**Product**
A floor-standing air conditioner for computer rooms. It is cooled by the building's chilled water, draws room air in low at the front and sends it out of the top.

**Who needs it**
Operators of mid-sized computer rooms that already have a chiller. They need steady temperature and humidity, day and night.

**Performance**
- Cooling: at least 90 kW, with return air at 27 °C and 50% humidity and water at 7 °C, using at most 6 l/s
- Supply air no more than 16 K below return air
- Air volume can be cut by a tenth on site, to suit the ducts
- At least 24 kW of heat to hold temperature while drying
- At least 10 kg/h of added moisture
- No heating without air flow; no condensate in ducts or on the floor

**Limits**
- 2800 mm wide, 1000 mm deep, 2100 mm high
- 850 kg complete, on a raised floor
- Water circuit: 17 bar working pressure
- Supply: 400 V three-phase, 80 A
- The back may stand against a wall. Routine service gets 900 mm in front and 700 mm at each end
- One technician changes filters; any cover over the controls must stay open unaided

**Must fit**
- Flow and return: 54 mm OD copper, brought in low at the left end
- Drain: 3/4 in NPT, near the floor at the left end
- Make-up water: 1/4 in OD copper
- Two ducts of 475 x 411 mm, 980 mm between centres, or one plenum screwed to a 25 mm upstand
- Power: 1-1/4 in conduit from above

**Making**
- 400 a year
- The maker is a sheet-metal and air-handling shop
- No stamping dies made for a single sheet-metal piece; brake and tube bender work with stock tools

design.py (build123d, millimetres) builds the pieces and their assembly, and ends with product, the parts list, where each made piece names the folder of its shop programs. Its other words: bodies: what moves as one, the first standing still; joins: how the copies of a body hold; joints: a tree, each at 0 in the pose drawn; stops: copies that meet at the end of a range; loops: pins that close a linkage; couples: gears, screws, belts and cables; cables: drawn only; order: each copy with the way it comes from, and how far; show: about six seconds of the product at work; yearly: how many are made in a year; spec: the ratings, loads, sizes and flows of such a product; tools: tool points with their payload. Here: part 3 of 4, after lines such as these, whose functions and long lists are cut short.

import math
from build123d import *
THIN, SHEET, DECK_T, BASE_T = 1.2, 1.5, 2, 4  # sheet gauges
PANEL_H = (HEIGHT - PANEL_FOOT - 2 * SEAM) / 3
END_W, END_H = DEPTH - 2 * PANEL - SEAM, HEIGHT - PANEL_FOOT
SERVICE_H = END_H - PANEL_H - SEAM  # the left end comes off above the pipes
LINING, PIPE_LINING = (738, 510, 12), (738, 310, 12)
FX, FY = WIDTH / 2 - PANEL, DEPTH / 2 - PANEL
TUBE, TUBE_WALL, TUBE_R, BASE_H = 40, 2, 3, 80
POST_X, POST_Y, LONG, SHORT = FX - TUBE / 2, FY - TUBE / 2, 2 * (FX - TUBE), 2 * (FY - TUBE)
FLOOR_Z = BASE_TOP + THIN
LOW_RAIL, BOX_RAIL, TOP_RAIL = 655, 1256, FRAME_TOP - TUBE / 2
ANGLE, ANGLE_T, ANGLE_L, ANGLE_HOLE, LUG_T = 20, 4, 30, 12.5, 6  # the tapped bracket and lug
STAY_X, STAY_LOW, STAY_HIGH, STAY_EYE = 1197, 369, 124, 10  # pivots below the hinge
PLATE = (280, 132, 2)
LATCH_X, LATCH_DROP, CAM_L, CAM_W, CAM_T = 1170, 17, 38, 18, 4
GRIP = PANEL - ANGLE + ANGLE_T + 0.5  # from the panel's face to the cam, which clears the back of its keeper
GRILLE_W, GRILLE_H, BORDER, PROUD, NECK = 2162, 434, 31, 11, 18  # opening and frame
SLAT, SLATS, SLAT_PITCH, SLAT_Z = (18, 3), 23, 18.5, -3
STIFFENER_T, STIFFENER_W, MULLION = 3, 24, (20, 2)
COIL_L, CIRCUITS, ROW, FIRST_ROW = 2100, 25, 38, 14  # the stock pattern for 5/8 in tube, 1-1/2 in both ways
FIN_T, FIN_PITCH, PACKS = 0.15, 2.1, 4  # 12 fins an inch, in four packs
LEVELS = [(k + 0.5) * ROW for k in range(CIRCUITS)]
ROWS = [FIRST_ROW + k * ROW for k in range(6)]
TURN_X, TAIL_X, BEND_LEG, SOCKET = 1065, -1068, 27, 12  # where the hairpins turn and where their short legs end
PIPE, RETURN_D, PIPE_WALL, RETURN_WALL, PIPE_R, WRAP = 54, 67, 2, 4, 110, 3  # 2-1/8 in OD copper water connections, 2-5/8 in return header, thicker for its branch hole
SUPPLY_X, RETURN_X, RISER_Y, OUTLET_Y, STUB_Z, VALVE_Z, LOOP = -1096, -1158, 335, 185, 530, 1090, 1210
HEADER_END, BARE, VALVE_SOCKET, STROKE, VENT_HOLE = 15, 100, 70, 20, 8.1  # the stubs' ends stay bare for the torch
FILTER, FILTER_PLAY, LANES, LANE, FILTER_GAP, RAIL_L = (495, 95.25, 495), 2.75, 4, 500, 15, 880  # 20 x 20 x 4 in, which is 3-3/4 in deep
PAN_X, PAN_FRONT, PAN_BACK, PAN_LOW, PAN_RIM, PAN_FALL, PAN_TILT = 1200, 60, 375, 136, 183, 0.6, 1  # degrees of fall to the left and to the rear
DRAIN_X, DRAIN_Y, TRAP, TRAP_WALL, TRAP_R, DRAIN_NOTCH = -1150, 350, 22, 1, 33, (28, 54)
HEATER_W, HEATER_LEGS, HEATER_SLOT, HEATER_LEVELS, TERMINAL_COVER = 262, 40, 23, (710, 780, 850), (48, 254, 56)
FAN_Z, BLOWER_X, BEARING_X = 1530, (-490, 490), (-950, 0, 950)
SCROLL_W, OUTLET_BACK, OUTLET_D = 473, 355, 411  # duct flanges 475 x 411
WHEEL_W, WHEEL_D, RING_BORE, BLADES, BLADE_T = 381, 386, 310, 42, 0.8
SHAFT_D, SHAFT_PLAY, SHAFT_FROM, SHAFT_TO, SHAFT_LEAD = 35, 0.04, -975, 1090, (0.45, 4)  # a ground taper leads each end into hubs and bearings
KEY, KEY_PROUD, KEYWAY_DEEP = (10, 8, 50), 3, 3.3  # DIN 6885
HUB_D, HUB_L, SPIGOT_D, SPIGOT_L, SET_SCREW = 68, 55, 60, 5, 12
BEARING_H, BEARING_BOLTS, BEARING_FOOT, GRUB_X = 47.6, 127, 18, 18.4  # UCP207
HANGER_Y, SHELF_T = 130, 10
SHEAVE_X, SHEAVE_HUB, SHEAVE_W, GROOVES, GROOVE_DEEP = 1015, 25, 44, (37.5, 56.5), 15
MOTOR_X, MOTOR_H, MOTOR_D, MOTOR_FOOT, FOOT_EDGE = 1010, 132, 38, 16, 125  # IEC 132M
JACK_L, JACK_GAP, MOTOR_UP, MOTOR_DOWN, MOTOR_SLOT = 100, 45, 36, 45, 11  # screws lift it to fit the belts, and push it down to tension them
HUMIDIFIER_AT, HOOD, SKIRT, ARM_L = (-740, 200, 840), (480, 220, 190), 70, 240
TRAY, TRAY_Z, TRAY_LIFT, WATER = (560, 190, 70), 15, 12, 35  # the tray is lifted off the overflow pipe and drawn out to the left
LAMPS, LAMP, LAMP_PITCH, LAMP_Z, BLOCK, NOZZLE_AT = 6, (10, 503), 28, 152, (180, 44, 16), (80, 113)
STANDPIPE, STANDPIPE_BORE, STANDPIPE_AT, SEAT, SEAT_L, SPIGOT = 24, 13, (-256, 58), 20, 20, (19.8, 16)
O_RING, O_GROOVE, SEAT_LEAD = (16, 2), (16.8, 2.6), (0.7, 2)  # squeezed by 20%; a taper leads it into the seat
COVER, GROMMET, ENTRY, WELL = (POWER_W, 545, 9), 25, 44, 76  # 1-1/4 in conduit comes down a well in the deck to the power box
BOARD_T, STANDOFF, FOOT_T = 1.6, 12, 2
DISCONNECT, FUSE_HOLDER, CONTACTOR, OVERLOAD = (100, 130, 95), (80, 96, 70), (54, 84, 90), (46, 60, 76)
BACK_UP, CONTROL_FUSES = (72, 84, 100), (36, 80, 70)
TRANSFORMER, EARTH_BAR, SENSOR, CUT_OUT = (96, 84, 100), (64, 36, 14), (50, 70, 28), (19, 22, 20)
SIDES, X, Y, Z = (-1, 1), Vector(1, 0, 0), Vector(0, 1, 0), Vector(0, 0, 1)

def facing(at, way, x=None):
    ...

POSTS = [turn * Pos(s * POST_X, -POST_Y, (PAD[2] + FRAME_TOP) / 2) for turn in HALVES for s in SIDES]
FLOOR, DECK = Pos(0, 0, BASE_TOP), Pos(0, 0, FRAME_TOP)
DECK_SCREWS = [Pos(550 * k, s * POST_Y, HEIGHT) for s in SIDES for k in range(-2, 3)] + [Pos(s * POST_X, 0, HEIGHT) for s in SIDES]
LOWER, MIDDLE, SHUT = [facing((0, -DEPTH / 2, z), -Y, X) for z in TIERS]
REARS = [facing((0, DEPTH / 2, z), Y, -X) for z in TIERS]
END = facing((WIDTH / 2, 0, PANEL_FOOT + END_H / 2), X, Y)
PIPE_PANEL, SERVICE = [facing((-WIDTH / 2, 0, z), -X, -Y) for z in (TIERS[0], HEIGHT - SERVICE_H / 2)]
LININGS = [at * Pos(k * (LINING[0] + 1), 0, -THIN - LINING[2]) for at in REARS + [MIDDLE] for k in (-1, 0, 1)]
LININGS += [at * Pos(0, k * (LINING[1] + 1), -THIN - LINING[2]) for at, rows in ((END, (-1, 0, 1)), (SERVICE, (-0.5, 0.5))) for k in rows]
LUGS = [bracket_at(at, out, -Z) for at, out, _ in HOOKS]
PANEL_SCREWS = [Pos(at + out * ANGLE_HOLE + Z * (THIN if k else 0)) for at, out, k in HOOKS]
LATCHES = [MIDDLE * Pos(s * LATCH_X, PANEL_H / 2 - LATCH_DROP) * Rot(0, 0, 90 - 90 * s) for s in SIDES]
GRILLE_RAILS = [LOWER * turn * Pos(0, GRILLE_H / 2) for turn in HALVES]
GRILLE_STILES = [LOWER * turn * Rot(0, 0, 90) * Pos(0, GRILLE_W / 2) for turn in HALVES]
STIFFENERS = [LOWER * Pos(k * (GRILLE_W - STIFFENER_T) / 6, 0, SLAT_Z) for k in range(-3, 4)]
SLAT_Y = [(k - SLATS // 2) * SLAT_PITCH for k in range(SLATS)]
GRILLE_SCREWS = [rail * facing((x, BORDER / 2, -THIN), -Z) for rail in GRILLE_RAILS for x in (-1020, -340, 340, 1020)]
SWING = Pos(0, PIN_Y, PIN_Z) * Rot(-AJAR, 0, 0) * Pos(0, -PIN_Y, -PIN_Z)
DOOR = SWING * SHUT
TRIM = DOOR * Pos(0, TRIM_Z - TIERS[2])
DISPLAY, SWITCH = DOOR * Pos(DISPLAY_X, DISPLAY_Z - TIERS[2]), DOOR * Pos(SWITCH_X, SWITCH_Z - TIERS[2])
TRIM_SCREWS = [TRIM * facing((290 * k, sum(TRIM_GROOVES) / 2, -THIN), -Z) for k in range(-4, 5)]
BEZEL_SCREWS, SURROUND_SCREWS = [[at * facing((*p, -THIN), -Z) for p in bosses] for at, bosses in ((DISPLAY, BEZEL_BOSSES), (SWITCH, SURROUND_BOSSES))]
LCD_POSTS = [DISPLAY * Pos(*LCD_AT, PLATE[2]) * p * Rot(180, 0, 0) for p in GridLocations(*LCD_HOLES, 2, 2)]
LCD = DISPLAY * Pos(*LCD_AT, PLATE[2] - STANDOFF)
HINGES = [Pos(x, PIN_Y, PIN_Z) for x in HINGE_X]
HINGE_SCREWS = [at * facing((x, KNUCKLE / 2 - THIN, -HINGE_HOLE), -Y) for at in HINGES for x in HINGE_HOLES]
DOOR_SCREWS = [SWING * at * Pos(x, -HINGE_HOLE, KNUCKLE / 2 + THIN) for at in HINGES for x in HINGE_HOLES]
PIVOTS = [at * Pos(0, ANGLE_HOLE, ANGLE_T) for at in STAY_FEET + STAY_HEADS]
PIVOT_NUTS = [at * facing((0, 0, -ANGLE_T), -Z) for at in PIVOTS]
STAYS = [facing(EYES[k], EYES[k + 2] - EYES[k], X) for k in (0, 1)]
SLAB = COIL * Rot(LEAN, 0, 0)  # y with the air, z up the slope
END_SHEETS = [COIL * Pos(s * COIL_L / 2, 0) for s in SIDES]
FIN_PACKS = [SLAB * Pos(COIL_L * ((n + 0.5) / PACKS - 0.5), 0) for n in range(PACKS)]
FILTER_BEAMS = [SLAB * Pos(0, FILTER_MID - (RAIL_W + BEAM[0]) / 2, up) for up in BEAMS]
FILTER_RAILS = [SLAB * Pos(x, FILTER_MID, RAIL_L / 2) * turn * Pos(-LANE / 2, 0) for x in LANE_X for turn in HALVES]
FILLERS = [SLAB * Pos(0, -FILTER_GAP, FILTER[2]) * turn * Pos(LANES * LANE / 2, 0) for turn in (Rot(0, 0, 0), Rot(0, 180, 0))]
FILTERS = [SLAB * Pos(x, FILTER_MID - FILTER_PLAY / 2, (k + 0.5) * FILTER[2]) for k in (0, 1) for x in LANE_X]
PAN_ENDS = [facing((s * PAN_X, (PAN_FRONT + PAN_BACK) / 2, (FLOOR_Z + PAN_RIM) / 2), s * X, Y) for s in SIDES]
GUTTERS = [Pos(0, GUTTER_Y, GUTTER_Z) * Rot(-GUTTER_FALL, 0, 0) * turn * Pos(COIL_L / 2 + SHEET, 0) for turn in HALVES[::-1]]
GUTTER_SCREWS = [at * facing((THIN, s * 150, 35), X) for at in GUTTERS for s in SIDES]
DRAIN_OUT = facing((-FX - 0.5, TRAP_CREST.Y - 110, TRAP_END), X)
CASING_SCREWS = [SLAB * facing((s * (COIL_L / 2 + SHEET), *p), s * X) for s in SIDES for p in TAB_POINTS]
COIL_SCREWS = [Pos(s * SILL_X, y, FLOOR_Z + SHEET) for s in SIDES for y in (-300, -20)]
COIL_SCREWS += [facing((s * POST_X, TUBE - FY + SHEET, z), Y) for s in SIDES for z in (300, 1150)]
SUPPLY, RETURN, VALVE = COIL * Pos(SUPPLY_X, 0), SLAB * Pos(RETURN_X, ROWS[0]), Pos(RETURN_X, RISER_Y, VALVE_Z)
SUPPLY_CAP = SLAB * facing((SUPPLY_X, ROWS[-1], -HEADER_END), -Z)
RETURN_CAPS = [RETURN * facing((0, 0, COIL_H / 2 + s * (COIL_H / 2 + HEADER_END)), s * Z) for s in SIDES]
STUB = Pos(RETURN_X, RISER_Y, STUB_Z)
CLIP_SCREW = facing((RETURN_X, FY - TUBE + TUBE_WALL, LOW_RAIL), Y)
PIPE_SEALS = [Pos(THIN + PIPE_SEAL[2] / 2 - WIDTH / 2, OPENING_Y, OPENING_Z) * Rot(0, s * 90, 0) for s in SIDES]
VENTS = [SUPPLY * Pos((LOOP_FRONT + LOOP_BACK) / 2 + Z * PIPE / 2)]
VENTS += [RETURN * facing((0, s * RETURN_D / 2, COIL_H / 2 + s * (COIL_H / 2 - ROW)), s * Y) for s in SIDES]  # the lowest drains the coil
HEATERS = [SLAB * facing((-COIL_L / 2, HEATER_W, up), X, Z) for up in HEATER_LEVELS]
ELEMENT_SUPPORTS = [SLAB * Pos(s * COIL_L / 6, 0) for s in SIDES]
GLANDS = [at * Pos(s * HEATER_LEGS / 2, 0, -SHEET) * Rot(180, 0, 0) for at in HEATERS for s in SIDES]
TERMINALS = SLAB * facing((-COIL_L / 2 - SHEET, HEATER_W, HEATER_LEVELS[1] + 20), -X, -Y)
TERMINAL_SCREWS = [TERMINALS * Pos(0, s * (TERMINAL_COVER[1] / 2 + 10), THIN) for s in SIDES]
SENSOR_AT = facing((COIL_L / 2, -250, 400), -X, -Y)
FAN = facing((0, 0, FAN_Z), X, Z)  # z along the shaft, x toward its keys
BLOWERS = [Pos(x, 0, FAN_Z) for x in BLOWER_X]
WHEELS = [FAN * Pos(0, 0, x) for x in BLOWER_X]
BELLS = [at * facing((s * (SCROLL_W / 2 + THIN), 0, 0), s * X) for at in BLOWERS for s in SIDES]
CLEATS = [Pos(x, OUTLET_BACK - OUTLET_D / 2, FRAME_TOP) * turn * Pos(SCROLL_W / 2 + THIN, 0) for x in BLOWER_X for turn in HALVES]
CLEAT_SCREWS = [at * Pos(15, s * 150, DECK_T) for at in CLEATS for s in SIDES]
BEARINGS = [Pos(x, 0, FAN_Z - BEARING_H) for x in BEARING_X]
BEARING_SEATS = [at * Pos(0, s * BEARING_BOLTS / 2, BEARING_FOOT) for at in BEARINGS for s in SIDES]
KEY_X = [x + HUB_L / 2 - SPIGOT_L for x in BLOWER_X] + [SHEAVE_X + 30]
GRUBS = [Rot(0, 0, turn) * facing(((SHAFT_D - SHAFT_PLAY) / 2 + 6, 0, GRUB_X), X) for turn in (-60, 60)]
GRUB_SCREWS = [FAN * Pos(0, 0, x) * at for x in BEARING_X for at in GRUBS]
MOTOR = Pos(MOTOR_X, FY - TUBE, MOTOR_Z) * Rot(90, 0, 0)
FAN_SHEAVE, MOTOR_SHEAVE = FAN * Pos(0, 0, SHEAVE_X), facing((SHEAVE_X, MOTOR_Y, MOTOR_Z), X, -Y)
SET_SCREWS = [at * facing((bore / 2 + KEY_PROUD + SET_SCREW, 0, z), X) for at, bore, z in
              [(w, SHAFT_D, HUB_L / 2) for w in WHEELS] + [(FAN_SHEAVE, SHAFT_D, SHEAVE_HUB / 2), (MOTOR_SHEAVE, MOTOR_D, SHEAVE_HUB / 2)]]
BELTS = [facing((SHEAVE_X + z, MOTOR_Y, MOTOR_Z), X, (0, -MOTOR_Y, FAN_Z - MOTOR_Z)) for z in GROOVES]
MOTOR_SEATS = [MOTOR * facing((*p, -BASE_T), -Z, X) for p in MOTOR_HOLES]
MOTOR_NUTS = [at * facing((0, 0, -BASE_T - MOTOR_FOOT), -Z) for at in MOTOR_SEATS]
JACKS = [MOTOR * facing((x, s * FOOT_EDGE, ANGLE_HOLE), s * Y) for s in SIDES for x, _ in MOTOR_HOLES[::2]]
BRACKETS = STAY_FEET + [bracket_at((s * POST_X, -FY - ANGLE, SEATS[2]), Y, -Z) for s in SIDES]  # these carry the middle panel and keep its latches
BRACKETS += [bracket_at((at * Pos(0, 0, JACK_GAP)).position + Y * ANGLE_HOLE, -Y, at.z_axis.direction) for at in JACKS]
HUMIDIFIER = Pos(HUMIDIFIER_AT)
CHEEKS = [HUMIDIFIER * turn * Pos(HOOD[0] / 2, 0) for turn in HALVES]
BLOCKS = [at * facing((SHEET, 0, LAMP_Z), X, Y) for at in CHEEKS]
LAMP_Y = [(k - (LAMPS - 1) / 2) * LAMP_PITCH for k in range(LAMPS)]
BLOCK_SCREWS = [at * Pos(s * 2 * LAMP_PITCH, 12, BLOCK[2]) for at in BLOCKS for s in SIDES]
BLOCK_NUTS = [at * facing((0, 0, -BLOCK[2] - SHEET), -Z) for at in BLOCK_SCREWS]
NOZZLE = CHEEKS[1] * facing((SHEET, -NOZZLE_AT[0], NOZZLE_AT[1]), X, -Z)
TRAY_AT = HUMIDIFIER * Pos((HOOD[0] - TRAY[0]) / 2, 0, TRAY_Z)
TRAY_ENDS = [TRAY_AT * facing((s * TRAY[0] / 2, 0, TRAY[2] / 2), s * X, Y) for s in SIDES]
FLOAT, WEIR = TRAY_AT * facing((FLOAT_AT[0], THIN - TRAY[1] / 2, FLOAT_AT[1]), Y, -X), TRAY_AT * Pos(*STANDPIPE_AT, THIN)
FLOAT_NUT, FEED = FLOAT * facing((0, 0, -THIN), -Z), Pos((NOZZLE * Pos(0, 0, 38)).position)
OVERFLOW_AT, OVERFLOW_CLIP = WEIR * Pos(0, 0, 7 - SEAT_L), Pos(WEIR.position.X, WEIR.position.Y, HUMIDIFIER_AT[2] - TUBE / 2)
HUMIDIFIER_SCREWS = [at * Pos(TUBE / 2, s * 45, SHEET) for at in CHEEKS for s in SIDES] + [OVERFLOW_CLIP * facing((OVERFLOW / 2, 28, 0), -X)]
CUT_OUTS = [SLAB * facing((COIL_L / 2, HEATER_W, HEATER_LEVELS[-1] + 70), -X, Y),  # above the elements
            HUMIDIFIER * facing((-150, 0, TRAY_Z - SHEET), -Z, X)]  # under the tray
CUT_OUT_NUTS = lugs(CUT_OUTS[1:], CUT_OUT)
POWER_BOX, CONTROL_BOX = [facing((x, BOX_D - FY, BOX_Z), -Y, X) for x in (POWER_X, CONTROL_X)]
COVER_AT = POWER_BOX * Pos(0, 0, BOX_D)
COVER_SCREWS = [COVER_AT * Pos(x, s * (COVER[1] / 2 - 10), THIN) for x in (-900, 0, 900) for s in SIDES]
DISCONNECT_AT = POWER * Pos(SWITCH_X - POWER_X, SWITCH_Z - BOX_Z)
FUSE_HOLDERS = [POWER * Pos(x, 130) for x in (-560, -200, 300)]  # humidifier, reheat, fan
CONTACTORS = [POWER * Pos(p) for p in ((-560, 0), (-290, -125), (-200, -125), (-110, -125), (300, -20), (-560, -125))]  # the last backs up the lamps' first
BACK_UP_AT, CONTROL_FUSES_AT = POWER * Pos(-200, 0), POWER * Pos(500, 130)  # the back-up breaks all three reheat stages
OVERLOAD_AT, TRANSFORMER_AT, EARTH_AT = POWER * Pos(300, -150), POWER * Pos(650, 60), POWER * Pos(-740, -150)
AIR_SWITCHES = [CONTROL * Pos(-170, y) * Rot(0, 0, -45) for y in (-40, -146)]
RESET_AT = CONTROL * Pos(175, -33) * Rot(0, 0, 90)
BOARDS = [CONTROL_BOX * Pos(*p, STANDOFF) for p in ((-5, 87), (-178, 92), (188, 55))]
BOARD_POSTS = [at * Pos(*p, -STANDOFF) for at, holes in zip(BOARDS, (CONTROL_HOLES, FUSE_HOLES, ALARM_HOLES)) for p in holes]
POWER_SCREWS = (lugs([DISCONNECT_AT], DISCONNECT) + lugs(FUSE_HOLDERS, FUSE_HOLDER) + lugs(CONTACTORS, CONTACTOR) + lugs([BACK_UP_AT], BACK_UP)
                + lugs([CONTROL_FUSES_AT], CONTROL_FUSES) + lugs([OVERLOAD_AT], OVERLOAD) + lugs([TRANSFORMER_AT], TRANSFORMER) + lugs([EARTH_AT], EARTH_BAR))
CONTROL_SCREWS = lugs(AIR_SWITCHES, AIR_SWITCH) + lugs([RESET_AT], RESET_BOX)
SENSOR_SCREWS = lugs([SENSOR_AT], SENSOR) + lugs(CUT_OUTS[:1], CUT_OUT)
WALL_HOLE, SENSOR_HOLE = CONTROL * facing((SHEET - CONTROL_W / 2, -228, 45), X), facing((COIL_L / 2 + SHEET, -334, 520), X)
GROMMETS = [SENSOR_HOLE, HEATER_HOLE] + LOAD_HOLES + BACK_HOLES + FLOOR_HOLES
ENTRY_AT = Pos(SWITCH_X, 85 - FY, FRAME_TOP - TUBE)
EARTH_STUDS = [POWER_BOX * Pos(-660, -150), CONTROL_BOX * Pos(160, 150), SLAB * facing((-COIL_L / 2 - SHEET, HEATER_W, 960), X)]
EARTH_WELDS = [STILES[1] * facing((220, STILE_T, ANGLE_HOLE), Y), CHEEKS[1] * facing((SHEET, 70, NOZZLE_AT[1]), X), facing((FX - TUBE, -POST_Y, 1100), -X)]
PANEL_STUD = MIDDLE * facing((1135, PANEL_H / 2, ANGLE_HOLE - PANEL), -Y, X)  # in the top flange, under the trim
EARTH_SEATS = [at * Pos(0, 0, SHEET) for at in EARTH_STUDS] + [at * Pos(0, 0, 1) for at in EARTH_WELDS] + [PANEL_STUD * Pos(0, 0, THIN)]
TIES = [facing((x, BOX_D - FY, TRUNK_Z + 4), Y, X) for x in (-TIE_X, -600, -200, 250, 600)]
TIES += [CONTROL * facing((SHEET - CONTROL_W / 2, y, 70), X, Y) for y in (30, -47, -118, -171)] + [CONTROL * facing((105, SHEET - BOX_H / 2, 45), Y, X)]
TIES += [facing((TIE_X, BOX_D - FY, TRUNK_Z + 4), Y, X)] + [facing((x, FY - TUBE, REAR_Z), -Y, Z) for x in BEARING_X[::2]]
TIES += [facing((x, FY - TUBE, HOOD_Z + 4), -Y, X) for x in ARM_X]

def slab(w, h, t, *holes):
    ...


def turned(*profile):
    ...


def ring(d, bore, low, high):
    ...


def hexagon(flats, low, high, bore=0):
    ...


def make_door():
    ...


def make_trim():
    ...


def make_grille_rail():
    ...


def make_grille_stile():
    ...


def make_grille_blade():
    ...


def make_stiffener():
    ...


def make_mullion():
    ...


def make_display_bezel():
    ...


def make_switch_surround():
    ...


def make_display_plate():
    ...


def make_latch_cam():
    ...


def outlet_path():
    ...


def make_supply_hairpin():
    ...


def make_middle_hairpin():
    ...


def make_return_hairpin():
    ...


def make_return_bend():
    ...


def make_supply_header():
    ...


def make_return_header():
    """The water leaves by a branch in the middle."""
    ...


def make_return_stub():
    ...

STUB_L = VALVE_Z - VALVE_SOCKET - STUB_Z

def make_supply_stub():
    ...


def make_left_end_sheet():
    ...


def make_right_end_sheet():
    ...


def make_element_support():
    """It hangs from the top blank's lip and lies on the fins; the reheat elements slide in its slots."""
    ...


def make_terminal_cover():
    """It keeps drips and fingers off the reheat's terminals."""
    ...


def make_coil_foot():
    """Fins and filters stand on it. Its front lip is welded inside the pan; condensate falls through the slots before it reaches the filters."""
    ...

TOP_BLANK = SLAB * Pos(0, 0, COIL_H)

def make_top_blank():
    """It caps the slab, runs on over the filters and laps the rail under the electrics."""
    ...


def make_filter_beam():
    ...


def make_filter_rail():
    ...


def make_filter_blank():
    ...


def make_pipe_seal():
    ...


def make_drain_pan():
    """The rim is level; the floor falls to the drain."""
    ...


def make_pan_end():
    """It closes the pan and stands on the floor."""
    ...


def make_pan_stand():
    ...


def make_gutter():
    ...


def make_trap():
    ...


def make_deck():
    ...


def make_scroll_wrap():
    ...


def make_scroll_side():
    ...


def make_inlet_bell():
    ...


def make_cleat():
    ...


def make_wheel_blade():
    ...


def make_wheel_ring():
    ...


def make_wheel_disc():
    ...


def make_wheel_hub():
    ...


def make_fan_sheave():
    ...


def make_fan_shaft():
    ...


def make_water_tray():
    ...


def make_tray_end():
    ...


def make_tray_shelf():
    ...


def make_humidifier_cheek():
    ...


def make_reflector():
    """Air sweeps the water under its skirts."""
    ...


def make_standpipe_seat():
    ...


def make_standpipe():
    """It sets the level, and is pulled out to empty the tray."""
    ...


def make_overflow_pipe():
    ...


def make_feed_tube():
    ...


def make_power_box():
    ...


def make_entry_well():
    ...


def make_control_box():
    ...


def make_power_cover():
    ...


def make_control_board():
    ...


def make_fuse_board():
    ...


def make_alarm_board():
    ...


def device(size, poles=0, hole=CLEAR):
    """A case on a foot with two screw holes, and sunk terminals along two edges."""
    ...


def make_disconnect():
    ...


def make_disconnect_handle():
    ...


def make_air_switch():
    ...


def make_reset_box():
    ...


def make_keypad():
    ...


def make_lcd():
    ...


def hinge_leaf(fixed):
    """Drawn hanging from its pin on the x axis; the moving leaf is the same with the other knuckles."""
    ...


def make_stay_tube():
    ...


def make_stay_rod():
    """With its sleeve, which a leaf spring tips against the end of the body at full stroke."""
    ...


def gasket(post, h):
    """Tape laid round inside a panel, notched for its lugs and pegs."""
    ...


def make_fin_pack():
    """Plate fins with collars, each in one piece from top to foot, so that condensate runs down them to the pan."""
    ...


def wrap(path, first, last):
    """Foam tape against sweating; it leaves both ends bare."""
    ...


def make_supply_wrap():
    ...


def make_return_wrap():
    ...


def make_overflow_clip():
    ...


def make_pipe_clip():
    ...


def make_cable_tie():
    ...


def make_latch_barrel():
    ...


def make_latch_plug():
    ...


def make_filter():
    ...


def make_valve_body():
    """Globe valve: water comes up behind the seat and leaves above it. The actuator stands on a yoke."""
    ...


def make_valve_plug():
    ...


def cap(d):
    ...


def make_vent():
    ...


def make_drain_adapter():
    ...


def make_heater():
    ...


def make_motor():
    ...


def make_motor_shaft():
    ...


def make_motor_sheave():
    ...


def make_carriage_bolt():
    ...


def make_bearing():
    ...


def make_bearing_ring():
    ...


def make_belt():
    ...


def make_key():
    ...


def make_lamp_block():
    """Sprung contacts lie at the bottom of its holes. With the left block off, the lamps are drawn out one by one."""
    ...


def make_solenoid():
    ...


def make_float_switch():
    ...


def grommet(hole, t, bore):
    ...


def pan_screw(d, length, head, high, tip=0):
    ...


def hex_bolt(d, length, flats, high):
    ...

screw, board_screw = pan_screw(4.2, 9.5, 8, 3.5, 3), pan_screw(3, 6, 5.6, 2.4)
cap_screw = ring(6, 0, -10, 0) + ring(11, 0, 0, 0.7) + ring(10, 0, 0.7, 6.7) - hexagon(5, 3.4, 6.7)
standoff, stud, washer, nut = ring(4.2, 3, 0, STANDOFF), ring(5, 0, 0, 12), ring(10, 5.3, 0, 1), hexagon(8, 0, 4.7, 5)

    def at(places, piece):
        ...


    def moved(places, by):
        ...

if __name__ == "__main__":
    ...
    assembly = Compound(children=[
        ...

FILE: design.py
        *at(PIPE_SEALS, make_pipe_seal()),  # Pipe seal
        *at(LININGS, slab(*LINING)),  # Lining

        PIPE_PANEL * Pos(0, -98, -THIN - LINING[2]) * slab(*PIPE_LINING),  # Pipe lining-1
        *at(REARS, gasket(POST_X, PANEL_H)),  # Rear gasket
        END * gasket(POST_Y, END_H),  # End gasket-1
        SERVICE * gasket(POST_Y, SERVICE_H),  # Service gasket-1
        PIPE_PANEL * gasket(POST_Y, PANEL_H),  # Pipe gasket-1
        *at(PANEL_SCREWS, cap_screw),  # Panel screw
        *at(LATCHES, make_latch_barrel()),  # Latch barrel
        *at(LATCHES, make_latch_plug()),  # Latch plug
        *at(LATCHES, hexagon(19, -THIN - 3, -THIN, 16)),  # Latch nut
        *at(moved(LATCHES, Pos(0, 0, -GRIP)), make_latch_cam()),  # Latch cam
        *at(moved(LATCHES, Pos(0, 0, -GRIP - CAM_T)), ring(9, 3.2, -0.8, 0)),  # Cam washer
        *at(moved(LATCHES, facing((0, 0, -GRIP - CAM_T - 0.8), -Z)), board_screw),  # Cam screw, thread lock
        *at(GRILLE_RAILS, make_grille_rail()),  # Grille rail
        *at(GRILLE_STILES, make_grille_stile()),  # Grille stile
        *at(STIFFENERS, make_stiffener()),  # Stiffener
        *at([LOWER * Pos(0, y, SLAT_Z) for y in SLAT_Y], make_grille_blade()),  # Grille blade
        LOWER * Pos(0, 0, PROUD - MULLION[1]) * make_mullion(),  # Mullion-1
        *at(GRILLE_SCREWS, screw),  # Grille screw
        DOOR * make_door(),  # Door-1
        TRIM * make_trim(),  # Trim-1
        *at(TRIM_SCREWS, screw),  # Trim screw
        DISPLAY * make_display_bezel(),  # Display bezel-1
        DISPLAY * make_display_plate(),  # Display plate-1
        DISPLAY * Pos(0, 0, PLATE[2]) * make_keypad(),  # Keypad-1
        LCD * make_lcd(),  # LCD-1
        *at(LCD_POSTS, standoff),  # LCD standoff
        *at(moved(LCD_POSTS, Pos(0, 0, STANDOFF + BOARD_T)), board_screw),  # LCD screw
        SWITCH * make_switch_surround(),  # Switch surround-1
        *at(BEZEL_SCREWS, pan_screw(3.5, 13, 6.6, 2.9, 2.4)),  # Bezel screw
        *at(SURROUND_SCREWS, pan_screw(3.5, 9.5, 6.6, 2.9, 2.4)),  # Surround screw
        *at(HINGES, hinge_leaf(True)),  # Fixed leaf
        *at([SWING * place for place in HINGES], hinge_leaf(False)),  # Door leaf
        *at(HINGE_SCREWS, screw),  # Hinge screw
        *at(DOOR_SCREWS, screw),  # Door screw
        *at(STAYS, make_stay_tube()),  # Stay tube
        *at(STAYS, make_stay_rod()),  # Stay rod
        *at(PIVOTS, turned((0, -9.5), (3, -9.5), (3, 0), (4, 0), (4, STAY_EYE), (6.5, STAY_EYE), (6.5, STAY_EYE + 5.5), (0, STAY_EYE + 5.5))),  # Stay pivot
        *at(PIVOT_NUTS, hexagon(10, 0, 5.2, 6)),  # Pivot nut
        END_SHEETS[0] * make_left_end_sheet(),  # Left end sheet-1
        END_SHEETS[1] * make_right_end_sheet(),  # Right end sheet-1
        *at([SLAB * facing((TURN_X, ROWS[5], up + ROW), X, -Y - Z) for up in LEVELS], make_supply_hairpin()),  # Supply hairpin
        *at([SLAB * facing((TURN_X, ROWS[2], up), X, Y + Z) for up in LEVELS], make_middle_hairpin()),  # Middle hairpin
        *at([SLAB * facing((TURN_X, ROWS[0], up), X, Y + Z) for up in LEVELS], make_return_hairpin()),  # Return hairpin
        *at([SLAB * facing((TAIL_X + SOCKET - BEND_LEG, ROWS[k], up + ROW), -X, Y - Z) for k in (3, 1) for up in LEVELS], make_return_bend()),  # Return bend
        *at(FIN_PACKS, make_fin_pack()),  # Fin pack
        SUPPLY * make_supply_header(),  # Supply header-1
        RETURN * make_return_header(),  # Return header-1
        Pos() * make_return_stub(),  # Return stub-1
        SUPPLY_CAP * cap(PIPE),  # Header cap-1
        *at(RETURN_CAPS, cap(RETURN_D)),  # Return cap
        *at(VENTS, make_vent()),  # Air vent
        VALVE * make_valve_body(),  # Valve body-1
        VALVE * make_valve_plug(),  # Valve plug-1
        STUB * make_supply_stub(),  # Supply stub-1
        SUPPLY * make_supply_wrap(),  # Supply wrap-1
        RETURN * make_return_wrap(),  # Return wrap-1
        STUB * ring(PIPE + 2 * WRAP, PIPE + 0.1, BARE, STUB_L - 31),  # Stub wrap-1
        Pos() * wrap(outlet_path(), 23, BARE),  # Outlet wrap-1
        Pos(RETURN_X, RISER_Y, LOW_RAIL) * make_pipe_clip(),  # Pipe clip-1
        CLIP_SCREW * (ring(8, 0, -12, 0) + ring(13, 0, 0, 8) - hexagon(6, 4, 8)),  # Clip screw-1
        SLAB * make_coil_foot(),  # Coil foot-1
        TOP_BLANK * make_top_blank(),  # Top blank-1
        *at(FILTER_BEAMS, make_filter_beam()),  # Filter beam
        *at(FILTER_RAILS, make_filter_rail()),  # Filter rail
        *at(FILLERS, make_filter_blank()),  # Filter blank
        *at(FILTERS, make_filter()),  # Filter
        Pos() * make_drain_pan(),  # Drain pan-1
        *at(PAN_ENDS, make_pan_end()),  # Pan end
        Pos(0, PAN_FRONT, FLOOR_Z) * make_pan_stand(),  # Pan stand-1
        *at(GUTTERS, make_gutter()),  # Gutter
        *at(GUTTER_SCREWS, screw),  # Gutter screw
        Pos(DRAIN_X, 0) * make_trap(),  # Trap-1
        DRAIN_OUT * make_drain_adapter(),  # Drain adapter-1
        *at(CASING_SCREWS, screw),  # Casing screw
        *at(COIL_SCREWS, screw),  # Coil screw
        *at(ELEMENT_SUPPORTS, make_element_support()),  # Element support
        *at(HEATERS, make_heater()),  # Reheat element
        *at(GLANDS, hexagon(21, 0, 7, 14)),  # Element nut
        *at(GLANDS, turned((3.9, 11), (5.5, 11), (5.5, 30), (2.2, 30), (2.2, 28), (3.9, 28))),  # Terminal boot
        TERMINALS * make_terminal_cover(),  # Terminal cover-1
        *at(TERMINAL_SCREWS, screw),  # Terminal screw
        SENSOR_AT * device(SENSOR, 2),  # Air sensor-1
        CUT_OUTS[0] * device(CUT_OUT),  # Thermal cut-out-1
        *at(SENSOR_SCREWS, screw),  # Sensor screw
        DECK * make_deck(),  # Deck-1
        *at(DECK_SCREWS, screw),  # Deck screw
        *at(BLOWERS, make_scroll_wrap()),  # Scroll wrap
        *at([place * Pos(s * (SCROLL_W + THIN) / 2, 0) for place in BLOWERS for s in SIDES], make_scroll_side()),  # Scroll side
        *at(BELLS, make_inlet_bell()),  # Inlet bell
        *at(CLEATS, make_cleat()),  # Cleat
        *at(CLEAT_SCREWS, screw),  # Cleat screw
        *at([place * turn for place in WHEELS for turn in PolarLocations(0, BLADES)], make_wheel_blade()),  # Wheel blade
        *at([place * Pos(0, 0, z) for place in WHEELS for z in (SHEET - WHEEL_W / 2, WHEEL_W / 2)], make_wheel_ring()),  # Wheel ring
        *at(WHEELS, make_wheel_disc()),  # Wheel disc
        *at(WHEELS, make_wheel_hub()),  # Wheel hub
        FAN * make_fan_shaft(),  # Fan shaft-1
        *at([FAN * Pos(SHAFT_D / 2 + KEY_PROUD, 0, x) for x in KEY_X], make_key()),  # Key
        *at(SET_SCREWS, ring(8, 0, -SET_SCREW, 0)),  # Set screw, thread lock
        *at(BEARINGS, make_bearing()),  # Pillow block
        *at([FAN * Pos(0, 0, x) for x in BEARING_X], make_bearing_ring()),  # Bearing ring
        *at(GRUB_SCREWS, ring(8, 0, -6, 0)),  # Grub screw
        *at(BEARING_SEATS, ring(28, 15, 0, 2.5)),  # Bearing washer
        *at(moved(BEARING_SEATS, Pos(0, 0, 2.5)), hex_bolt(14, 55, 21, 8.8)),  # Bearing bolt
        *at(moved(BEARING_SEATS, facing((0, 0, -BEARING_FOOT - SHELF_T), -Z)), hexagon(21, 0, 12.8, 14) + ring(18, 14, 12.8, 17)),  # Bearing nut
        FAN_SHEAVE * make_fan_sheave(),  # Fan sheave-1
        MOTOR_SHEAVE * make_motor_sheave(),  # Motor sheave-1
        *at(BELTS, make_belt()),  # Belt

        MOTOR * make_motor(),  # Motor-1
        MOTOR_SHEAVE * Pos(0, 0, MOTOR_X - SHEAVE_X) * make_motor_shaft(),  # Motor shaft-1
        *at(MOTOR_SEATS, make_carriage_bolt()),  # Motor bolt
        *at(MOTOR_NUTS, ring(20, 10.5, 0, 2)),  # Motor washer
        *at(moved(MOTOR_NUTS, Pos(0, 0, 2)), hexagon(16, 0, 8.4, 10) + ring(14, 10, 8.4, 11.4)),  # Motor nut
        *at(moved(JACKS, Pos(0, 0, JACK_L)), hex_bolt(6, JACK_L, 10, 4)),  # Jack screw
        *at(moved(JACKS, Pos(0, 0, JACK_GAP + ANGLE_T)), hexagon(10, 0, 5.2, 6)),  # Jack nut
        TRAY_AT * make_water_tray(),  # Water tray-1
        *at(TRAY_ENDS, make_tray_end()),  # Tray end

        HUMIDIFIER * Pos(0, 0, TRAY_Z) * make_tray_shelf(),  # Tray shelf-1
        *at(CHEEKS, make_humidifier_cheek()),  # Humidifier cheek
        HUMIDIFIER * Pos(0, 0, HOOD[2]) * make_reflector(),  # Reflector-1
        CUT_OUTS[1] * device(CUT_OUT, hole=7),  # Pan cut-out-1
        *at(moved(CUT_OUT_NUTS, Pos(0, 0, -FOOT_T)), stud + ring(6.5, 0, 0, 1)),  # Cut-out stud
        *at(CUT_OUT_NUTS, washer),  # Cut-out washer
        *at(moved(CUT_OUT_NUTS, Pos(0, 0, 1)), nut),  # Cut-out nut
        WEIR * make_standpipe_seat(),  # Standpipe seat-1
        WEIR * make_standpipe(),  # Standpipe-1
        WEIR * Pos(0, 0, -SPIGOT[1] / 2) * Torus(sum(O_RING) / 2, O_RING[1] / 2),  # Standpipe ring-1
        OVERFLOW_AT * make_overflow_pipe(),  # Overflow pipe-1
        OVERFLOW_CLIP * make_overflow_clip(),  # Overflow clip-1
        *at(BLOCKS, make_lamp_block()),  # Lamp block
        *at([HUMIDIFIER * facing((0, y, LAMP_Z), X) for y in LAMP_Y], ring(LAMP[0], 0, -LAMP[1] / 2, LAMP[1] / 2)),  # Quartz lamp
        *at(BLOCK_SCREWS, pan_screw(4, 20, 8, 3.1)),  # Block screw
        *at(BLOCK_NUTS, ring(7.9, 4, 0, 2) + ring(5.4, 4, -0.9, 0)),  # Block nut
        FLOAT * make_float_switch(),  # Float switch-1
        NOZZLE * make_solenoid(),  # Fill solenoid-1
        *at([FLOAT_NUT, NOZZLE * facing((0, 0, -SHEET), -Z)], hexagon(16, 0, 5, 10)),  # Fitting nut
        FEED * make_feed_tube(),  # Feed tube-1
        *at(HUMIDIFIER_SCREWS, screw),  # Humidifier screw
        POWER_BOX * make_power_box(),  # Power box-1
        ENTRY_AT * make_entry_well(),  # Entry well-1
        CONTROL_BOX * make_control_box(),  # Control box-1
        COVER_AT * make_power_cover(),  # Power cover-1
        *at(COVER_SCREWS, screw),  # Cover screw
        DISCONNECT_AT * make_disconnect(),  # Disconnect-1
        DISCONNECT_AT * make_disconnect_handle(),  # Disconnect handle-1
        *at(FUSE_HOLDERS[::2], device(FUSE_HOLDER, 3)),  # Fuse holder
        FUSE_HOLDERS[1] * device(FUSE_HOLDER, 3),  # Reheat fuse holder-1
        *at(CONTACTORS, device(CONTACTOR, 4)),  # Contactor
        BACK_UP_AT * device(BACK_UP, 4),  # Back-up contactor-1
        CONTROL_FUSES_AT * device(CONTROL_FUSES, 2),  # Control fuse holder-1
        OVERLOAD_AT * device(OVERLOAD, 4),  # Overload relay-1
        TRANSFORMER_AT * device(TRANSFORMER, 2),  # Transformer-1
        EARTH_AT * device(EARTH_BAR, 4),  # Earth terminal-1
        *at(POWER_SCREWS, screw),  # Power screw
        *at(AIR_SWITCHES, make_air_switch()),  # Air switch
        RESET_AT * make_reset_box(),  # Reset box-1
        *at(CONTROL_SCREWS, screw),  # Control screw
        BOARDS[0] * make_control_board(),  # Control board-1
        BOARDS[1] * make_fuse_board(),  # Fuse board-1
        BOARDS[2] * make_alarm_board(),  # Alarm board-1
        *at(BOARD_POSTS, standoff),  # Board standoff
        *at(moved(BOARD_POSTS, Pos(0, 0, STANDOFF + BOARD_T)), board_screw),  # Board screw
        *at(GROMMETS, grommet(GROMMET, SHEET, 21)),  # Grommet
        WALL_HOLE * grommet(GROMMET, 2 * SHEET, 21),  # Wall grommet-1
        ENTRY_AT * grommet(ENTRY, SHEET, 0),  # Entry plug-1
        *at(EARTH_STUDS + [PANEL_STUD], stud),  # Earth stud
        *at(EARTH_WELDS, stud + ring(10, 0, 0, 1)),  # Earth weld stud
        *at(EARTH_SEATS, washer),  # Earth washer
        *at(moved(EARTH_SEATS, Pos(0, 0, 1)), nut),  # Earth nut
        *at(TIES, make_cable_tie()),  # Cable tie
    ])


# ======== The product
def copies(name, count, first=1):
    return [f"{name}-{k}" for k in range(first, first + count)]


def xyz(at):
    return [round(v, 3) for v in getattr(at, "position", at)]


def each_to(ours, theirs, how="weld"):
    return [[a, b, how] for a in ours for b in theirs]


def shared(ours, theirs, how="weld"):
    """Deals our copies out over theirs, in order."""
    return [[a, theirs[k * len(theirs) // len(ours)], how] for k, a in enumerate(ours)]


def post_at(at):
    return min(zip(copies("Post", 4), POSTS), key=lambda post: (post[1].position - at.position).length)[0]


def put(what, way=Z, travel=60):
    return {"put": [what] if isinstance(what, str) else what, "from": xyz(way), "travel": travel}


def along(what, *moves):
    return {"put": [what] if isinstance(what, str) else what, "path": [xyz(m) for m in moves]}


def axis(place):
    return place.z_axis.direction


def drive(name, places, first=1, travel=14):
    """Steps that put fasteners in along their own axes."""
    ways = {}
    for copy, place in zip(copies(name, len(places), first), places):
        ways.setdefault(tuple(xyz(axis(place))), []).append(copy)
    return [put(group, way, travel) for way, group in ways.items()]


def made(material, finish, *names):
    return {name: {"folder": name.lower().replace(" ", "_"), "material": material, "finish": finish} for name in names}


def bought(what, material, finish, grams, **more):
    return {"bought": what, "material": material, "finish": finish, "grams": grams, **more}


def standard(what, *names):
    return {name: {"bought": what} for name in names}


def thread(male, d, pitch, start, end):
    return {"male": male, "d": d, "pitch": pitch, "from": start, "to": end}


BEIGE, BLACK, TAN, ZINC, STAINLESS = "#b4a68a paint", "black paint", "#c4ae8a paint", "zinc steel", "stainless steel"
UP, OUT, DOOR_OUT = SLAB.z_axis.direction, SLAB.y_axis.direction, axis(DOOR)
MOTOR_NAME = "three-phase fan motor 400 V 7500 W, 1450 rpm, 15 A, frame 132M on feet"
BEARING_NAME = "self-aligning pillow block ball bearing, bore 35, size 207"
VALVE_NAME = "two-way globe valve 2 in, Cv 46, 25 bar, with self-locking actuator 24 V 6 W"
SWITCH_NAME = "disconnect switch 3-pole 400 V 100 A with detented handle"
HINGE_NAME, LATCH_NAME = "piano hinge 32 x 1.2, 1200 long, steel, undrilled", "quarter-turn latch 16, grip 10, hex key, with detent"
STAY_NAME = "gas spring with eyes 8/18, stroke 150, length 385, 200 N, with a friction brake of 100 N and a locking sleeve"
CUT_OUT_NAME, SET, CAM_SCREW = "manual-reset thermal cut-out thermostat 120 C, 250 V 10 A", "Set screw, thread lock", "Cam screw, thread lock"

PIECES = {
    **made("mild steel S235", BLACK, "Post", "Base rail", "Sill", "Drain sill", "Foot pad", "Plain rail", "Front rail", "Rear rail", "Top rail", "End rail", "Strut",
           "Upper strut", "Cross rail", "Bearing hanger", "Bearing shelf", "Humidifier arm", "Entry well", "Bracket", "Panel lug", "Motor base"),
    "Door bracket": {"folder": "bracket", "material": "mild steel S235", "finish": BEIGE},
    **made("mild steel S235", BEIGE, "Door stile"),
    **made("steel DC01", BLACK, "Floor", "Deck", "Power box", "Control box"),
    **made("steel DC01", "#2a2018 paint", "Power cover"),
    **made("steel DC01", BEIGE, "Door", "Middle panel", "Lower panel", "Rear panel", "End panel", "Service panel", "Pipe panel"),
    **made("foam", "dark grey foam", "Pipe seal"),
    **made("aluminium 6063-T6", TAN, "Grille rail", "Grille stile", "Mullion"),
    **made("aluminium 6063-T6", "#d8c8b4 paint", "Grille blade"),
    **made("aluminium 6063-T6", "aluminium", "Trim"),
    **made("aluminium 5052-H32", TAN, "Stiffener"),
    **made("aluminium 5052-H32", "aluminium", "Display plate"),
    **made("ABS V0", "black plastic", "Display bezel", "Switch surround"),
    **made("copper", "copper", "Supply hairpin", "Middle hairpin", "Return hairpin", "Return bend", "Supply header", "Return header", "Supply stub", "Return stub",
           "Trap", "Feed tube", "Overflow pipe"),
    **made("galvanised steel DX51D", ZINC, "Left end sheet", "Right end sheet", "Terminal cover", "Left rail", "Top blank", "Filter beam", "Filter rail", "Filter blank",
           "Scroll wrap", "Scroll side", "Inlet bell", "Cleat", "Wheel blade", "Wheel ring", "Wheel disc", "Element support"),
    **made("mild steel S235", ZINC, "Wheel hub", "Latch cam"),
    **made("stainless steel 304", STAINLESS, "Drain pan", "Coil foot", "Pan end", "Pan stand", "Gutter", "Water tray", "Tray end", "Tray shelf", "Humidifier cheek",
           "Reflector", "Standpipe seat", "Standpipe"),
    **made("steel C45", BLACK, "Fan shaft"),
    **made("cast iron", "blackened steel", "Fan sheave"),
    **made("FR4", "green", "Control board", "Fuse board", "Alarm board"),
    **standard("TAPPING 4.2x9.5", *[f"{use} screw" for use in ("Grille", "Trim", "Hinge", "Door", "Casing", "Coil", "Sensor", "Cleat", "Rail", "Gutter",
                                                             "Terminal", "Humidifier", "Power", "Control")]),
    **standard("TAPPING 3.5x13", "Bezel screw"),
    **standard("TAPPING 3.5x9.5", "Surround screw"),
    **standard("ISO7045 M4x20", "Block screw"),
    "Block nut": bought("self-clinching nut M4, age-hardened, for stainless sheet", "stainless steel A286", STAINLESS, 0.7, threads=[thread(False, 4, 0.7, [0, 0, 2], [0, 0, -0.9])]),
    "Standpipe ring": {"bought": "ORING 16x2", "material": "rubber EPDM"},
    **standard("ISO7045 M3x6", "Board screw", "LCD screw", CAM_SCREW),
    **standard("STANDOFF M3x12", "Board standoff", "LCD standoff"),
    **standard("ISO4762 M8x12", "Clip screw"),
    **standard("ISO4026 M8x12", SET),
    **standard("ISO4026 M8x6", "Grub screw"),
    **standard("ISO4017 M14x55", "Bearing bolt"),
    **standard("ISO7089 M14", "Bearing washer"),
    **standard("ISO7040 M14", "Bearing nut"),
    "Motor bolt": bought("carriage bolt M10 x 35 with short square, ISO 8678, class 8.8", "steel", ZINC, 30, threads=[thread(True, 10, 1.5, [0, 0, -9], [0, 0, -35])]),
    **standard("ISO7089 M10", "Motor washer"),
    **standard("ISO7040 M10", "Motor nut"),
    **standard("ISO4017 M6x100", "Jack screw"),
    **standard("ISO4032 M6", "Jack nut", "Pivot nut"),
    **standard("ISO4035 M14x1.5", "Element nut"),
    **standard("ISO4035 M10x1", "Fitting nut"),
    **standard("ISO7089 M5", "Earth washer", "Cut-out washer"),
    **standard("ISO4032 M5", "Earth nut", "Cut-out nut"),
    **standard("STUD M5x12", "Earth stud"),
    **{name: bought(f"weld stud M5 x 12, flange {flange}, stainless", "stainless steel 304", STAINLESS, 2, threads=[thread(True, 5, 0.8, [0, 0, 2], [0, 0, 12])])
       for name, flange in (("Earth weld stud", 10), ("Cut-out stud", 6.5))},
    # The teeth under the heads of the next three screws cut through the paint and earth panels, cover and deck
    "Panel screw": bought("socket cap screw M6 x 10 with captive toothed washer", "steel", ZINC, 5, threads=[thread(True, 6, 1, [0, 0, 0], [0, 0, -10])]),
    **dict.fromkeys(("Cover screw", "Deck screw"), bought("tapping screw 4.2 x 9.5, toothed under the head", "steel", ZINC, 1.5,
                                                          threads=[thread(True, 4.2, -1.4, [0, 0, 0], [0, 0, -9.5])])),
    **{f"{which} gasket": bought("self-adhesive soft EPDM foam strip 30 x 33, cut to length", "foam", "black foam", grams)
       for which, grams in (("Rear", 280), ("End", 240), ("Service", 180), ("Pipe", 130))},
    **{name: bought("faced glass-fibre duct liner 12 mm, non-combustible, cut to size", "glass fibre", "dark grey felt", grams) for name, grams in (("Lining", 150), ("Pipe lining", 90))},
    **{f"{which} wrap": bought("self-adhesive pipe insulation tape 50 x 3", "foam", "black foam", grams) for which, grams in (("Supply", 70), ("Return", 40), ("Stub", 15), ("Outlet", 15))},
    # The fins come stacked from a fin press; a fin of this size is beyond the shop's machine
    "Fin pack": bought("pack of 250 collared plate fins 0.15, 12 an inch, for 5/8 in tube at 38, 6 rows x 25", "aluminium 1050-H14", "aluminium", 20000),
    "Motor sheave": bought("adjustable two-groove B sheave, pitch 140 to 165, bore 38 with keyway, balanced", "cast iron", "blackened steel", 6000,
                           threads=[thread(False, 8, 1.25, [MOTOR_D / 2 + KEYWAY_DEEP, 0, SHEAVE_HUB / 2], [HUB_D / 2, 0, SHEAVE_HUB / 2])]),
    "Overflow clip": bought("P-clip 28, band 15 wide", "stainless steel 304", STAINLESS, 20),
    "Pipe clip": bought("two-screw pipe clip 57 to 61 with M8 boss", "mild steel", ZINC, 90,
                        threads=[thread(False, 8, 1.25, [0, FY - TUBE - RISER_Y, 0], [0, FY - TUBE - RISER_Y - 11, 0])]),
    "Terminal boot": bought("silicone boot for heater terminals, 250 C", "silicone", "red rubber", 1.5),
    "Cable tie": bought("cable tie 4.8 x 200 on a self-adhesive mount 28 x 28", "PA6 V0", "white plastic", 3),
    "Grommet": bought("snap-in cable grommet, hole 25, panel 1.5", "PA6 V0", "black plastic", 1.5, flexible=True),
    "Wall grommet": bought("snap-in cable grommet, hole 25, panel 3", "PA6 V0", "black plastic", 1.7, flexible=True),
    "Entry plug": bought("snap-in blanking plug, hole 44, panel 1.5", "PA6 V0", "black plastic", 4),
    "Cam washer": bought("large washer DIN 9021 M3", "mild steel", ZINC, 0.4),
    "Key": bought("round-ended shaft key 10 x 8 x 50", "steel C45", "steel", 30),
    "Stay pivot": bought("shoulder screw ISO 7379 8 x 10, M6", "steel", "blackened steel", 11, threads=[thread(True, 6, 1, [0, 0, 0], [0, 0, -9.5])]),
    "Fixed leaf": bought(HINGE_NAME, "mild steel", "blackened steel", 350),
    "Door leaf": bought(HINGE_NAME, "mild steel", "blackened steel", 280),
    "Stay tube": bought(STAY_NAME, "mild steel", BLACK, 133),
    "Stay rod": bought(STAY_NAME, "steel", "chrome", 170),
    "Latch barrel": bought(LATCH_NAME, "zinc die-cast", "chrome", 10, threads=[thread(True, 16, 1, [0, 0, 0], [0, 0, -9])]),
    "Latch plug": bought(LATCH_NAME, "zinc die-cast", "chrome", 5, threads=[thread(False, 3, 0.5, [0, 0, -4], [0, 0, -GRIP - CAM_T])]),
    "Latch nut": bought("panel nut M16 x 1", "mild steel", ZINC, 3, threads=[thread(False, 16, 1, [0, 0, -THIN], [0, 0, -THIN - 3])]),
    "Keypad": bought("membrane keypad, 5 keys, self-adhesive", "polyester", "#8c909c plastic", 9),
    "LCD": bought("LCD module 20 x 2, 116 x 37, 5 V 0.3 W", "glass", "#3a3c30 plastic", 40),
    "Filter": bought("pleated air filter 20 x 20 x 4 in (495 x 495 x 95), 30%, card frame", "card", "#55505a felt", 900),
    "Valve body": bought(VALVE_NAME, "bronze", "bronze", 7500),
    "Valve plug": bought(VALVE_NAME, "stainless steel 316", STAINLESS, 250),
    "Header cap": bought("copper end cap 54", "copper", "copper", 110),
    "Return cap": bought("copper end cap 67", "copper", "copper", 150),
    "Air vent": bought("manual vent and drain cock 1/4 in, solder end", "bronze", "brass", 20),
    "Drain adapter": bought("copper adapter 22 x 3/4 in NPT female", "copper", "copper", 70, threads=[thread(False, 26.7, 1.814, [0, 0, -25], [0, 0, -10])]),
    "Reheat element": bought("finned tubular heating element 400 V 9000 W, moving air, U 40 x 2135, M14", "stainless steel 321", STAINLESS, 2600,
                             threads=[thread(True, 14, 1.5, [s * HEATER_LEGS / 2, 0, 0], [s * HEATER_LEGS / 2, 0, -12]) for s in SIDES]),
    "Air sensor": bought("temperature and humidity sensor 24 V 0.3 W", "ABS V0", "white plastic", 70),
    "Thermal cut-out": bought(CUT_OUT_NAME, "ceramic", "white", 20),
    "Pan cut-out": bought(CUT_OUT_NAME, "ceramic", "white", 20),
    "Pillow block": bought(BEARING_NAME, "cast iron", "green paint", 1384),
    "Bearing ring": bought(BEARING_NAME, "bearing steel 100Cr6", "bright steel", 216, threads=[thread(False, 8, 1.25, xyz(at * Pos(0, 0, -6)), xyz(at)) for at in GRUBS]),
    "Belt": bought("cogged V-belt BX, 17 x 11, inside length 1800", "rubber", "black rubber", 340, flexible=True),
    "Motor": bought(MOTOR_NAME, "aluminium", "grey paint", 49600),
    "Motor shaft": bought(MOTOR_NAME, "steel C45", "steel", 3400),
    "Lamp block": bought("ceramic holder with sprung contacts for 6 quartz lamps, 400 V", "ceramic", "white", 280),
    "Quartz lamp": bought("quartz infrared lamp 400 V 1600 W, 10 x 503", "quartz glass", "clear", 35),
    "Float switch": bought("side-entry float switch M10 with sealing washer, 24 V", "stainless steel 304", STAINLESS, 45, threads=[thread(True, 10, 1, [0, 0, 0], [0, 0, -14])]),
    "Fill solenoid": bought("water solenoid valve 1/4 in, 24 V 6 W, shut at rest", "brass", "brass", 220, threads=[thread(True, 10, 1, [0, 0, 0], [0, 0, -16])]),

    "Disconnect": bought(SWITCH_NAME, "PA6-GF30 V0", "grey plastic", 1100),
    "Disconnect handle": bought(SWITCH_NAME, "PA6-GF30 V0", "black plastic", 60),
    "Fuse holder": bought("touch-safe fuse holder 3-pole 400 V with time-delay fuses 20 A", "PA6-GF30 V0", "white plastic", 450),
    "Reheat fuse holder": bought("touch-safe fuse holder 3-pole 400 V with fuses 50 A", "PA6-GF30 V0", "white plastic", 450),
    "Contactor": bought("contactor 3-pole 400 V 25 A, coil 24 V DC 4 W", "PA6-GF30 V0", "grey plastic", 530),
    "Back-up contactor": bought("contactor 3-pole 400 V 63 A, coil 24 V DC 6 W", "PA6-GF30 V0", "grey plastic", 900),
    "Control fuse holder": bought("touch-safe fuse holder 2-pole 400 V with time-delay fuses 2 A", "PA6-GF30 V0", "white plastic", 130),
    "Overload relay": bought("motor overload relay 12 to 18 A", "PA6-GF30 V0", "grey plastic", 160),
    "Transformer": bought("control transformer with rectifier, regulator and fuse, 400 V to 24 V DC regulated, 100 VA", "electrical steel", "dark grey paint", 2600),
    "Earth terminal": bought("earth terminal bar, 8 ways, 25 mm2", "brass", "brass", 120),
    "Air switch": bought("differential air pressure switch 20 to 500 Pa, 24 V", "mild steel", ZINC, 280),
    "Reset box": bought("reset push button in a steel box, 24 V", "mild steel", ZINC, 260),
}

POST, RAILS, BENDS = copies("Post", 4), copies("Filter rail", 2 * LANES), copies("Return bend", 2 * CIRCUITS)
FIRST, SECOND, THIRD = [copies(f"{which} hairpin", CIRCUITS) for which in ("Supply", "Middle", "Return")]
WRAPS, STIFF = [f"{which} wrap-1" for which in ("Supply", "Return", "Outlet", "Stub")], copies("Stiffener", len(STIFFENERS))
PACK, BACKS = copies("Fin pack", PACKS), copies("Rear panel", 3)
JOINS = (

    # MIG welds of the frame
    each_to(["Base rail-1", "Plain rail-1", "Front rail-1", "Top rail-1"], POST[:2]) + each_to(["Base rail-2", "Rear rail-1", "Plain rail-2", "Top rail-2"], POST[2:])
    + each_to(["Drain sill-1", "End rail-1"], POST[::3]) + each_to(["Sill-3", "End rail-2"], POST[1:3])
    + each_to(["Sill-1", "Sill-2", "Floor-1"], copies("Base rail", 2)) + shared(copies("Foot pad", 6), copies("Base rail", 2))
    + each_to(["Motor base-1"] + copies("Strut", 3), ["Rear rail-1", "Plain rail-2"]) + each_to(["Strut-4"], ["Floor-1", "Rear rail-1"])
    + each_to(copies("Upper strut", 3), ["Plain rail-2", "Top rail-2"]) + each_to(copies("Cross rail", 3), copies("Top rail", 2))
    + shared(copies("Bearing hanger", 6), copies("Cross rail", 3)) + shared(copies("Bearing hanger", 6), copies("Bearing shelf", 3))
    + shared(copies("Humidifier arm", 2), copies("Strut", 2)) + each_to(["Power box-1", "Control box-1"], ["Front rail-1", "Top rail-1"]) + [["Entry well-1", "Power box-1", "weld"]]
    + [[name, post_at(at), "weld"] for name, at in zip(copies("Panel lug", len(LUGS)) + copies("Bracket", 4), LUGS + BRACKETS)]
    + each_to(copies("Bracket", len(JACKS), 5), ["Motor base-1"])
    # Studs, standoffs and cable fittings; the pressed ones clinch into the sheet
    + shared(copies("Earth stud", 4), ["Power box-1", "Control box-1", "Left end sheet-1", "Middle panel-1"], "press")
    + shared(copies("Block nut", 4), copies("Humidifier cheek", 2), "press")
    + shared(copies("Earth weld stud", 3), ["Door stile-2", "Humidifier cheek-2", "Post-2"]) + each_to(copies("Cut-out stud", 2), ["Tray shelf-1"])
    + each_to(copies("LCD standoff", 4), ["Display plate-1"], "press") + each_to(copies("Board standoff", len(BOARD_POSTS)), ["Control box-1"], "press")
    + shared(copies("Grommet", 9), ["Right end sheet-1", "Left end sheet-1"] + 3 * ["Power box-1"] + 4 * ["Control box-1"], "snap")
    + each_to(["Wall grommet-1", "Entry plug-1"], ["Power box-1"], "snap")
    + shared(copies("Cable tie", len(TIES)), 5 * ["Power box-1"] + 6 * ["Control box-1"] + copies("Upper strut", 3)[::2] + copies("Strut", 2), "glue")
    + shared(copies("Terminal boot", 6), copies("Reheat element", 3), "press")
    # Panels and grille
    + each_to(copies("Door bracket", 2) + copies("Door stile", 2), ["Door-1"]) + shared(copies("Door bracket", 2), copies("Door stile", 2))
    + shared(copies("Lining", 15), BACKS + ["Middle panel-1", "End panel-1"], "glue") + shared(copies("Rear gasket", 3) + ["End gasket-1"], BACKS + ["End panel-1"], "glue")
    + each_to(copies("Lining", 2, 16) + ["Service gasket-1"], ["Service panel-1"], "glue") + each_to(copies("Pipe seal", 2) + ["Pipe lining-1", "Pipe gasket-1"], ["Pipe panel-1"], "glue")
    + [["Keypad-1", "Display plate-1", "glue"]] + each_to(copies("Grille stile", 2) + STIFF + ["Mullion-1"], copies("Grille rail", 2))
    + each_to(copies("Grille blade", SLATS), STIFF, "crimp")  # staked in their slots
    # Coil
    + each_to(FIRST + SECOND + THIRD, ["Left end sheet-1", "Right end sheet-1"] + PACK, "crimp")  # the tubes are expanded from inside
    + shared(WRAPS, ["Supply header-1", "Return header-1", "Return stub-1", "Supply stub-1"], "glue")
    + [["Pipe clip-1", "Stub wrap-1", "clamp"], ["Overflow clip-1", "Overflow pipe-1", "clamp"]]
    # Pipework: these joins are brazed by torch with silver alloy
    + shared(BENDS, FIRST + SECOND, "solder") + shared(BENDS, SECOND + THIRD, "solder") + shared(FIRST + THIRD, ["Supply header-1", "Return header-1"], "solder")
    + each_to(["Header cap-1", "Air vent-1"], ["Supply header-1"], "solder") + each_to(copies("Return cap", 2) + copies("Air vent", 2, 2) + ["Return stub-1"], ["Return header-1"], "solder")
    + each_to(["Supply header-1", "Supply stub-1"], ["Valve body-1"], "solder") + each_to(["Drain pan-1", "Drain adapter-1"], ["Trap-1"], "solder")
    + [["Feed tube-1", "Fill solenoid-1", "crimp"]]  # a compression fitting
    # TIG and spot welds in sheet
    + each_to(copies("Pan end", 2) + ["Coil foot-1", "Pan stand-1"], ["Drain pan-1"]) + each_to(copies("Element support", 2), ["Top blank-1"])
    + each_to(RAILS, copies("Filter beam", 2)) + shared(copies("Filter blank", 2), [RAILS[-1], RAILS[0]])
    + each_to(["Tray shelf-1", "Reflector-1"], copies("Humidifier cheek", 2)) + each_to(copies("Tray end", 2) + ["Standpipe seat-1"], ["Water tray-1"])
    + shared(copies("Scroll side", 4), copies("Scroll wrap", 2)) + shared(copies("Inlet bell", 4), copies("Scroll side", 4))
    + shared(copies("Cleat", 4), [f"Scroll side-{k}" for k in (2, 1, 4, 3)]) + shared(copies("Wheel hub", 2), copies("Wheel disc", 2))
    # The blades are tack welded in their slots, where a wheel maker locks them by tabs
    + [j for k in (0, 1) for j in each_to(copies("Wheel blade", BLADES, k * BLADES + 1), copies("Wheel ring", 2, 2 * k + 1) + [f"Wheel disc-{k + 1}"])]
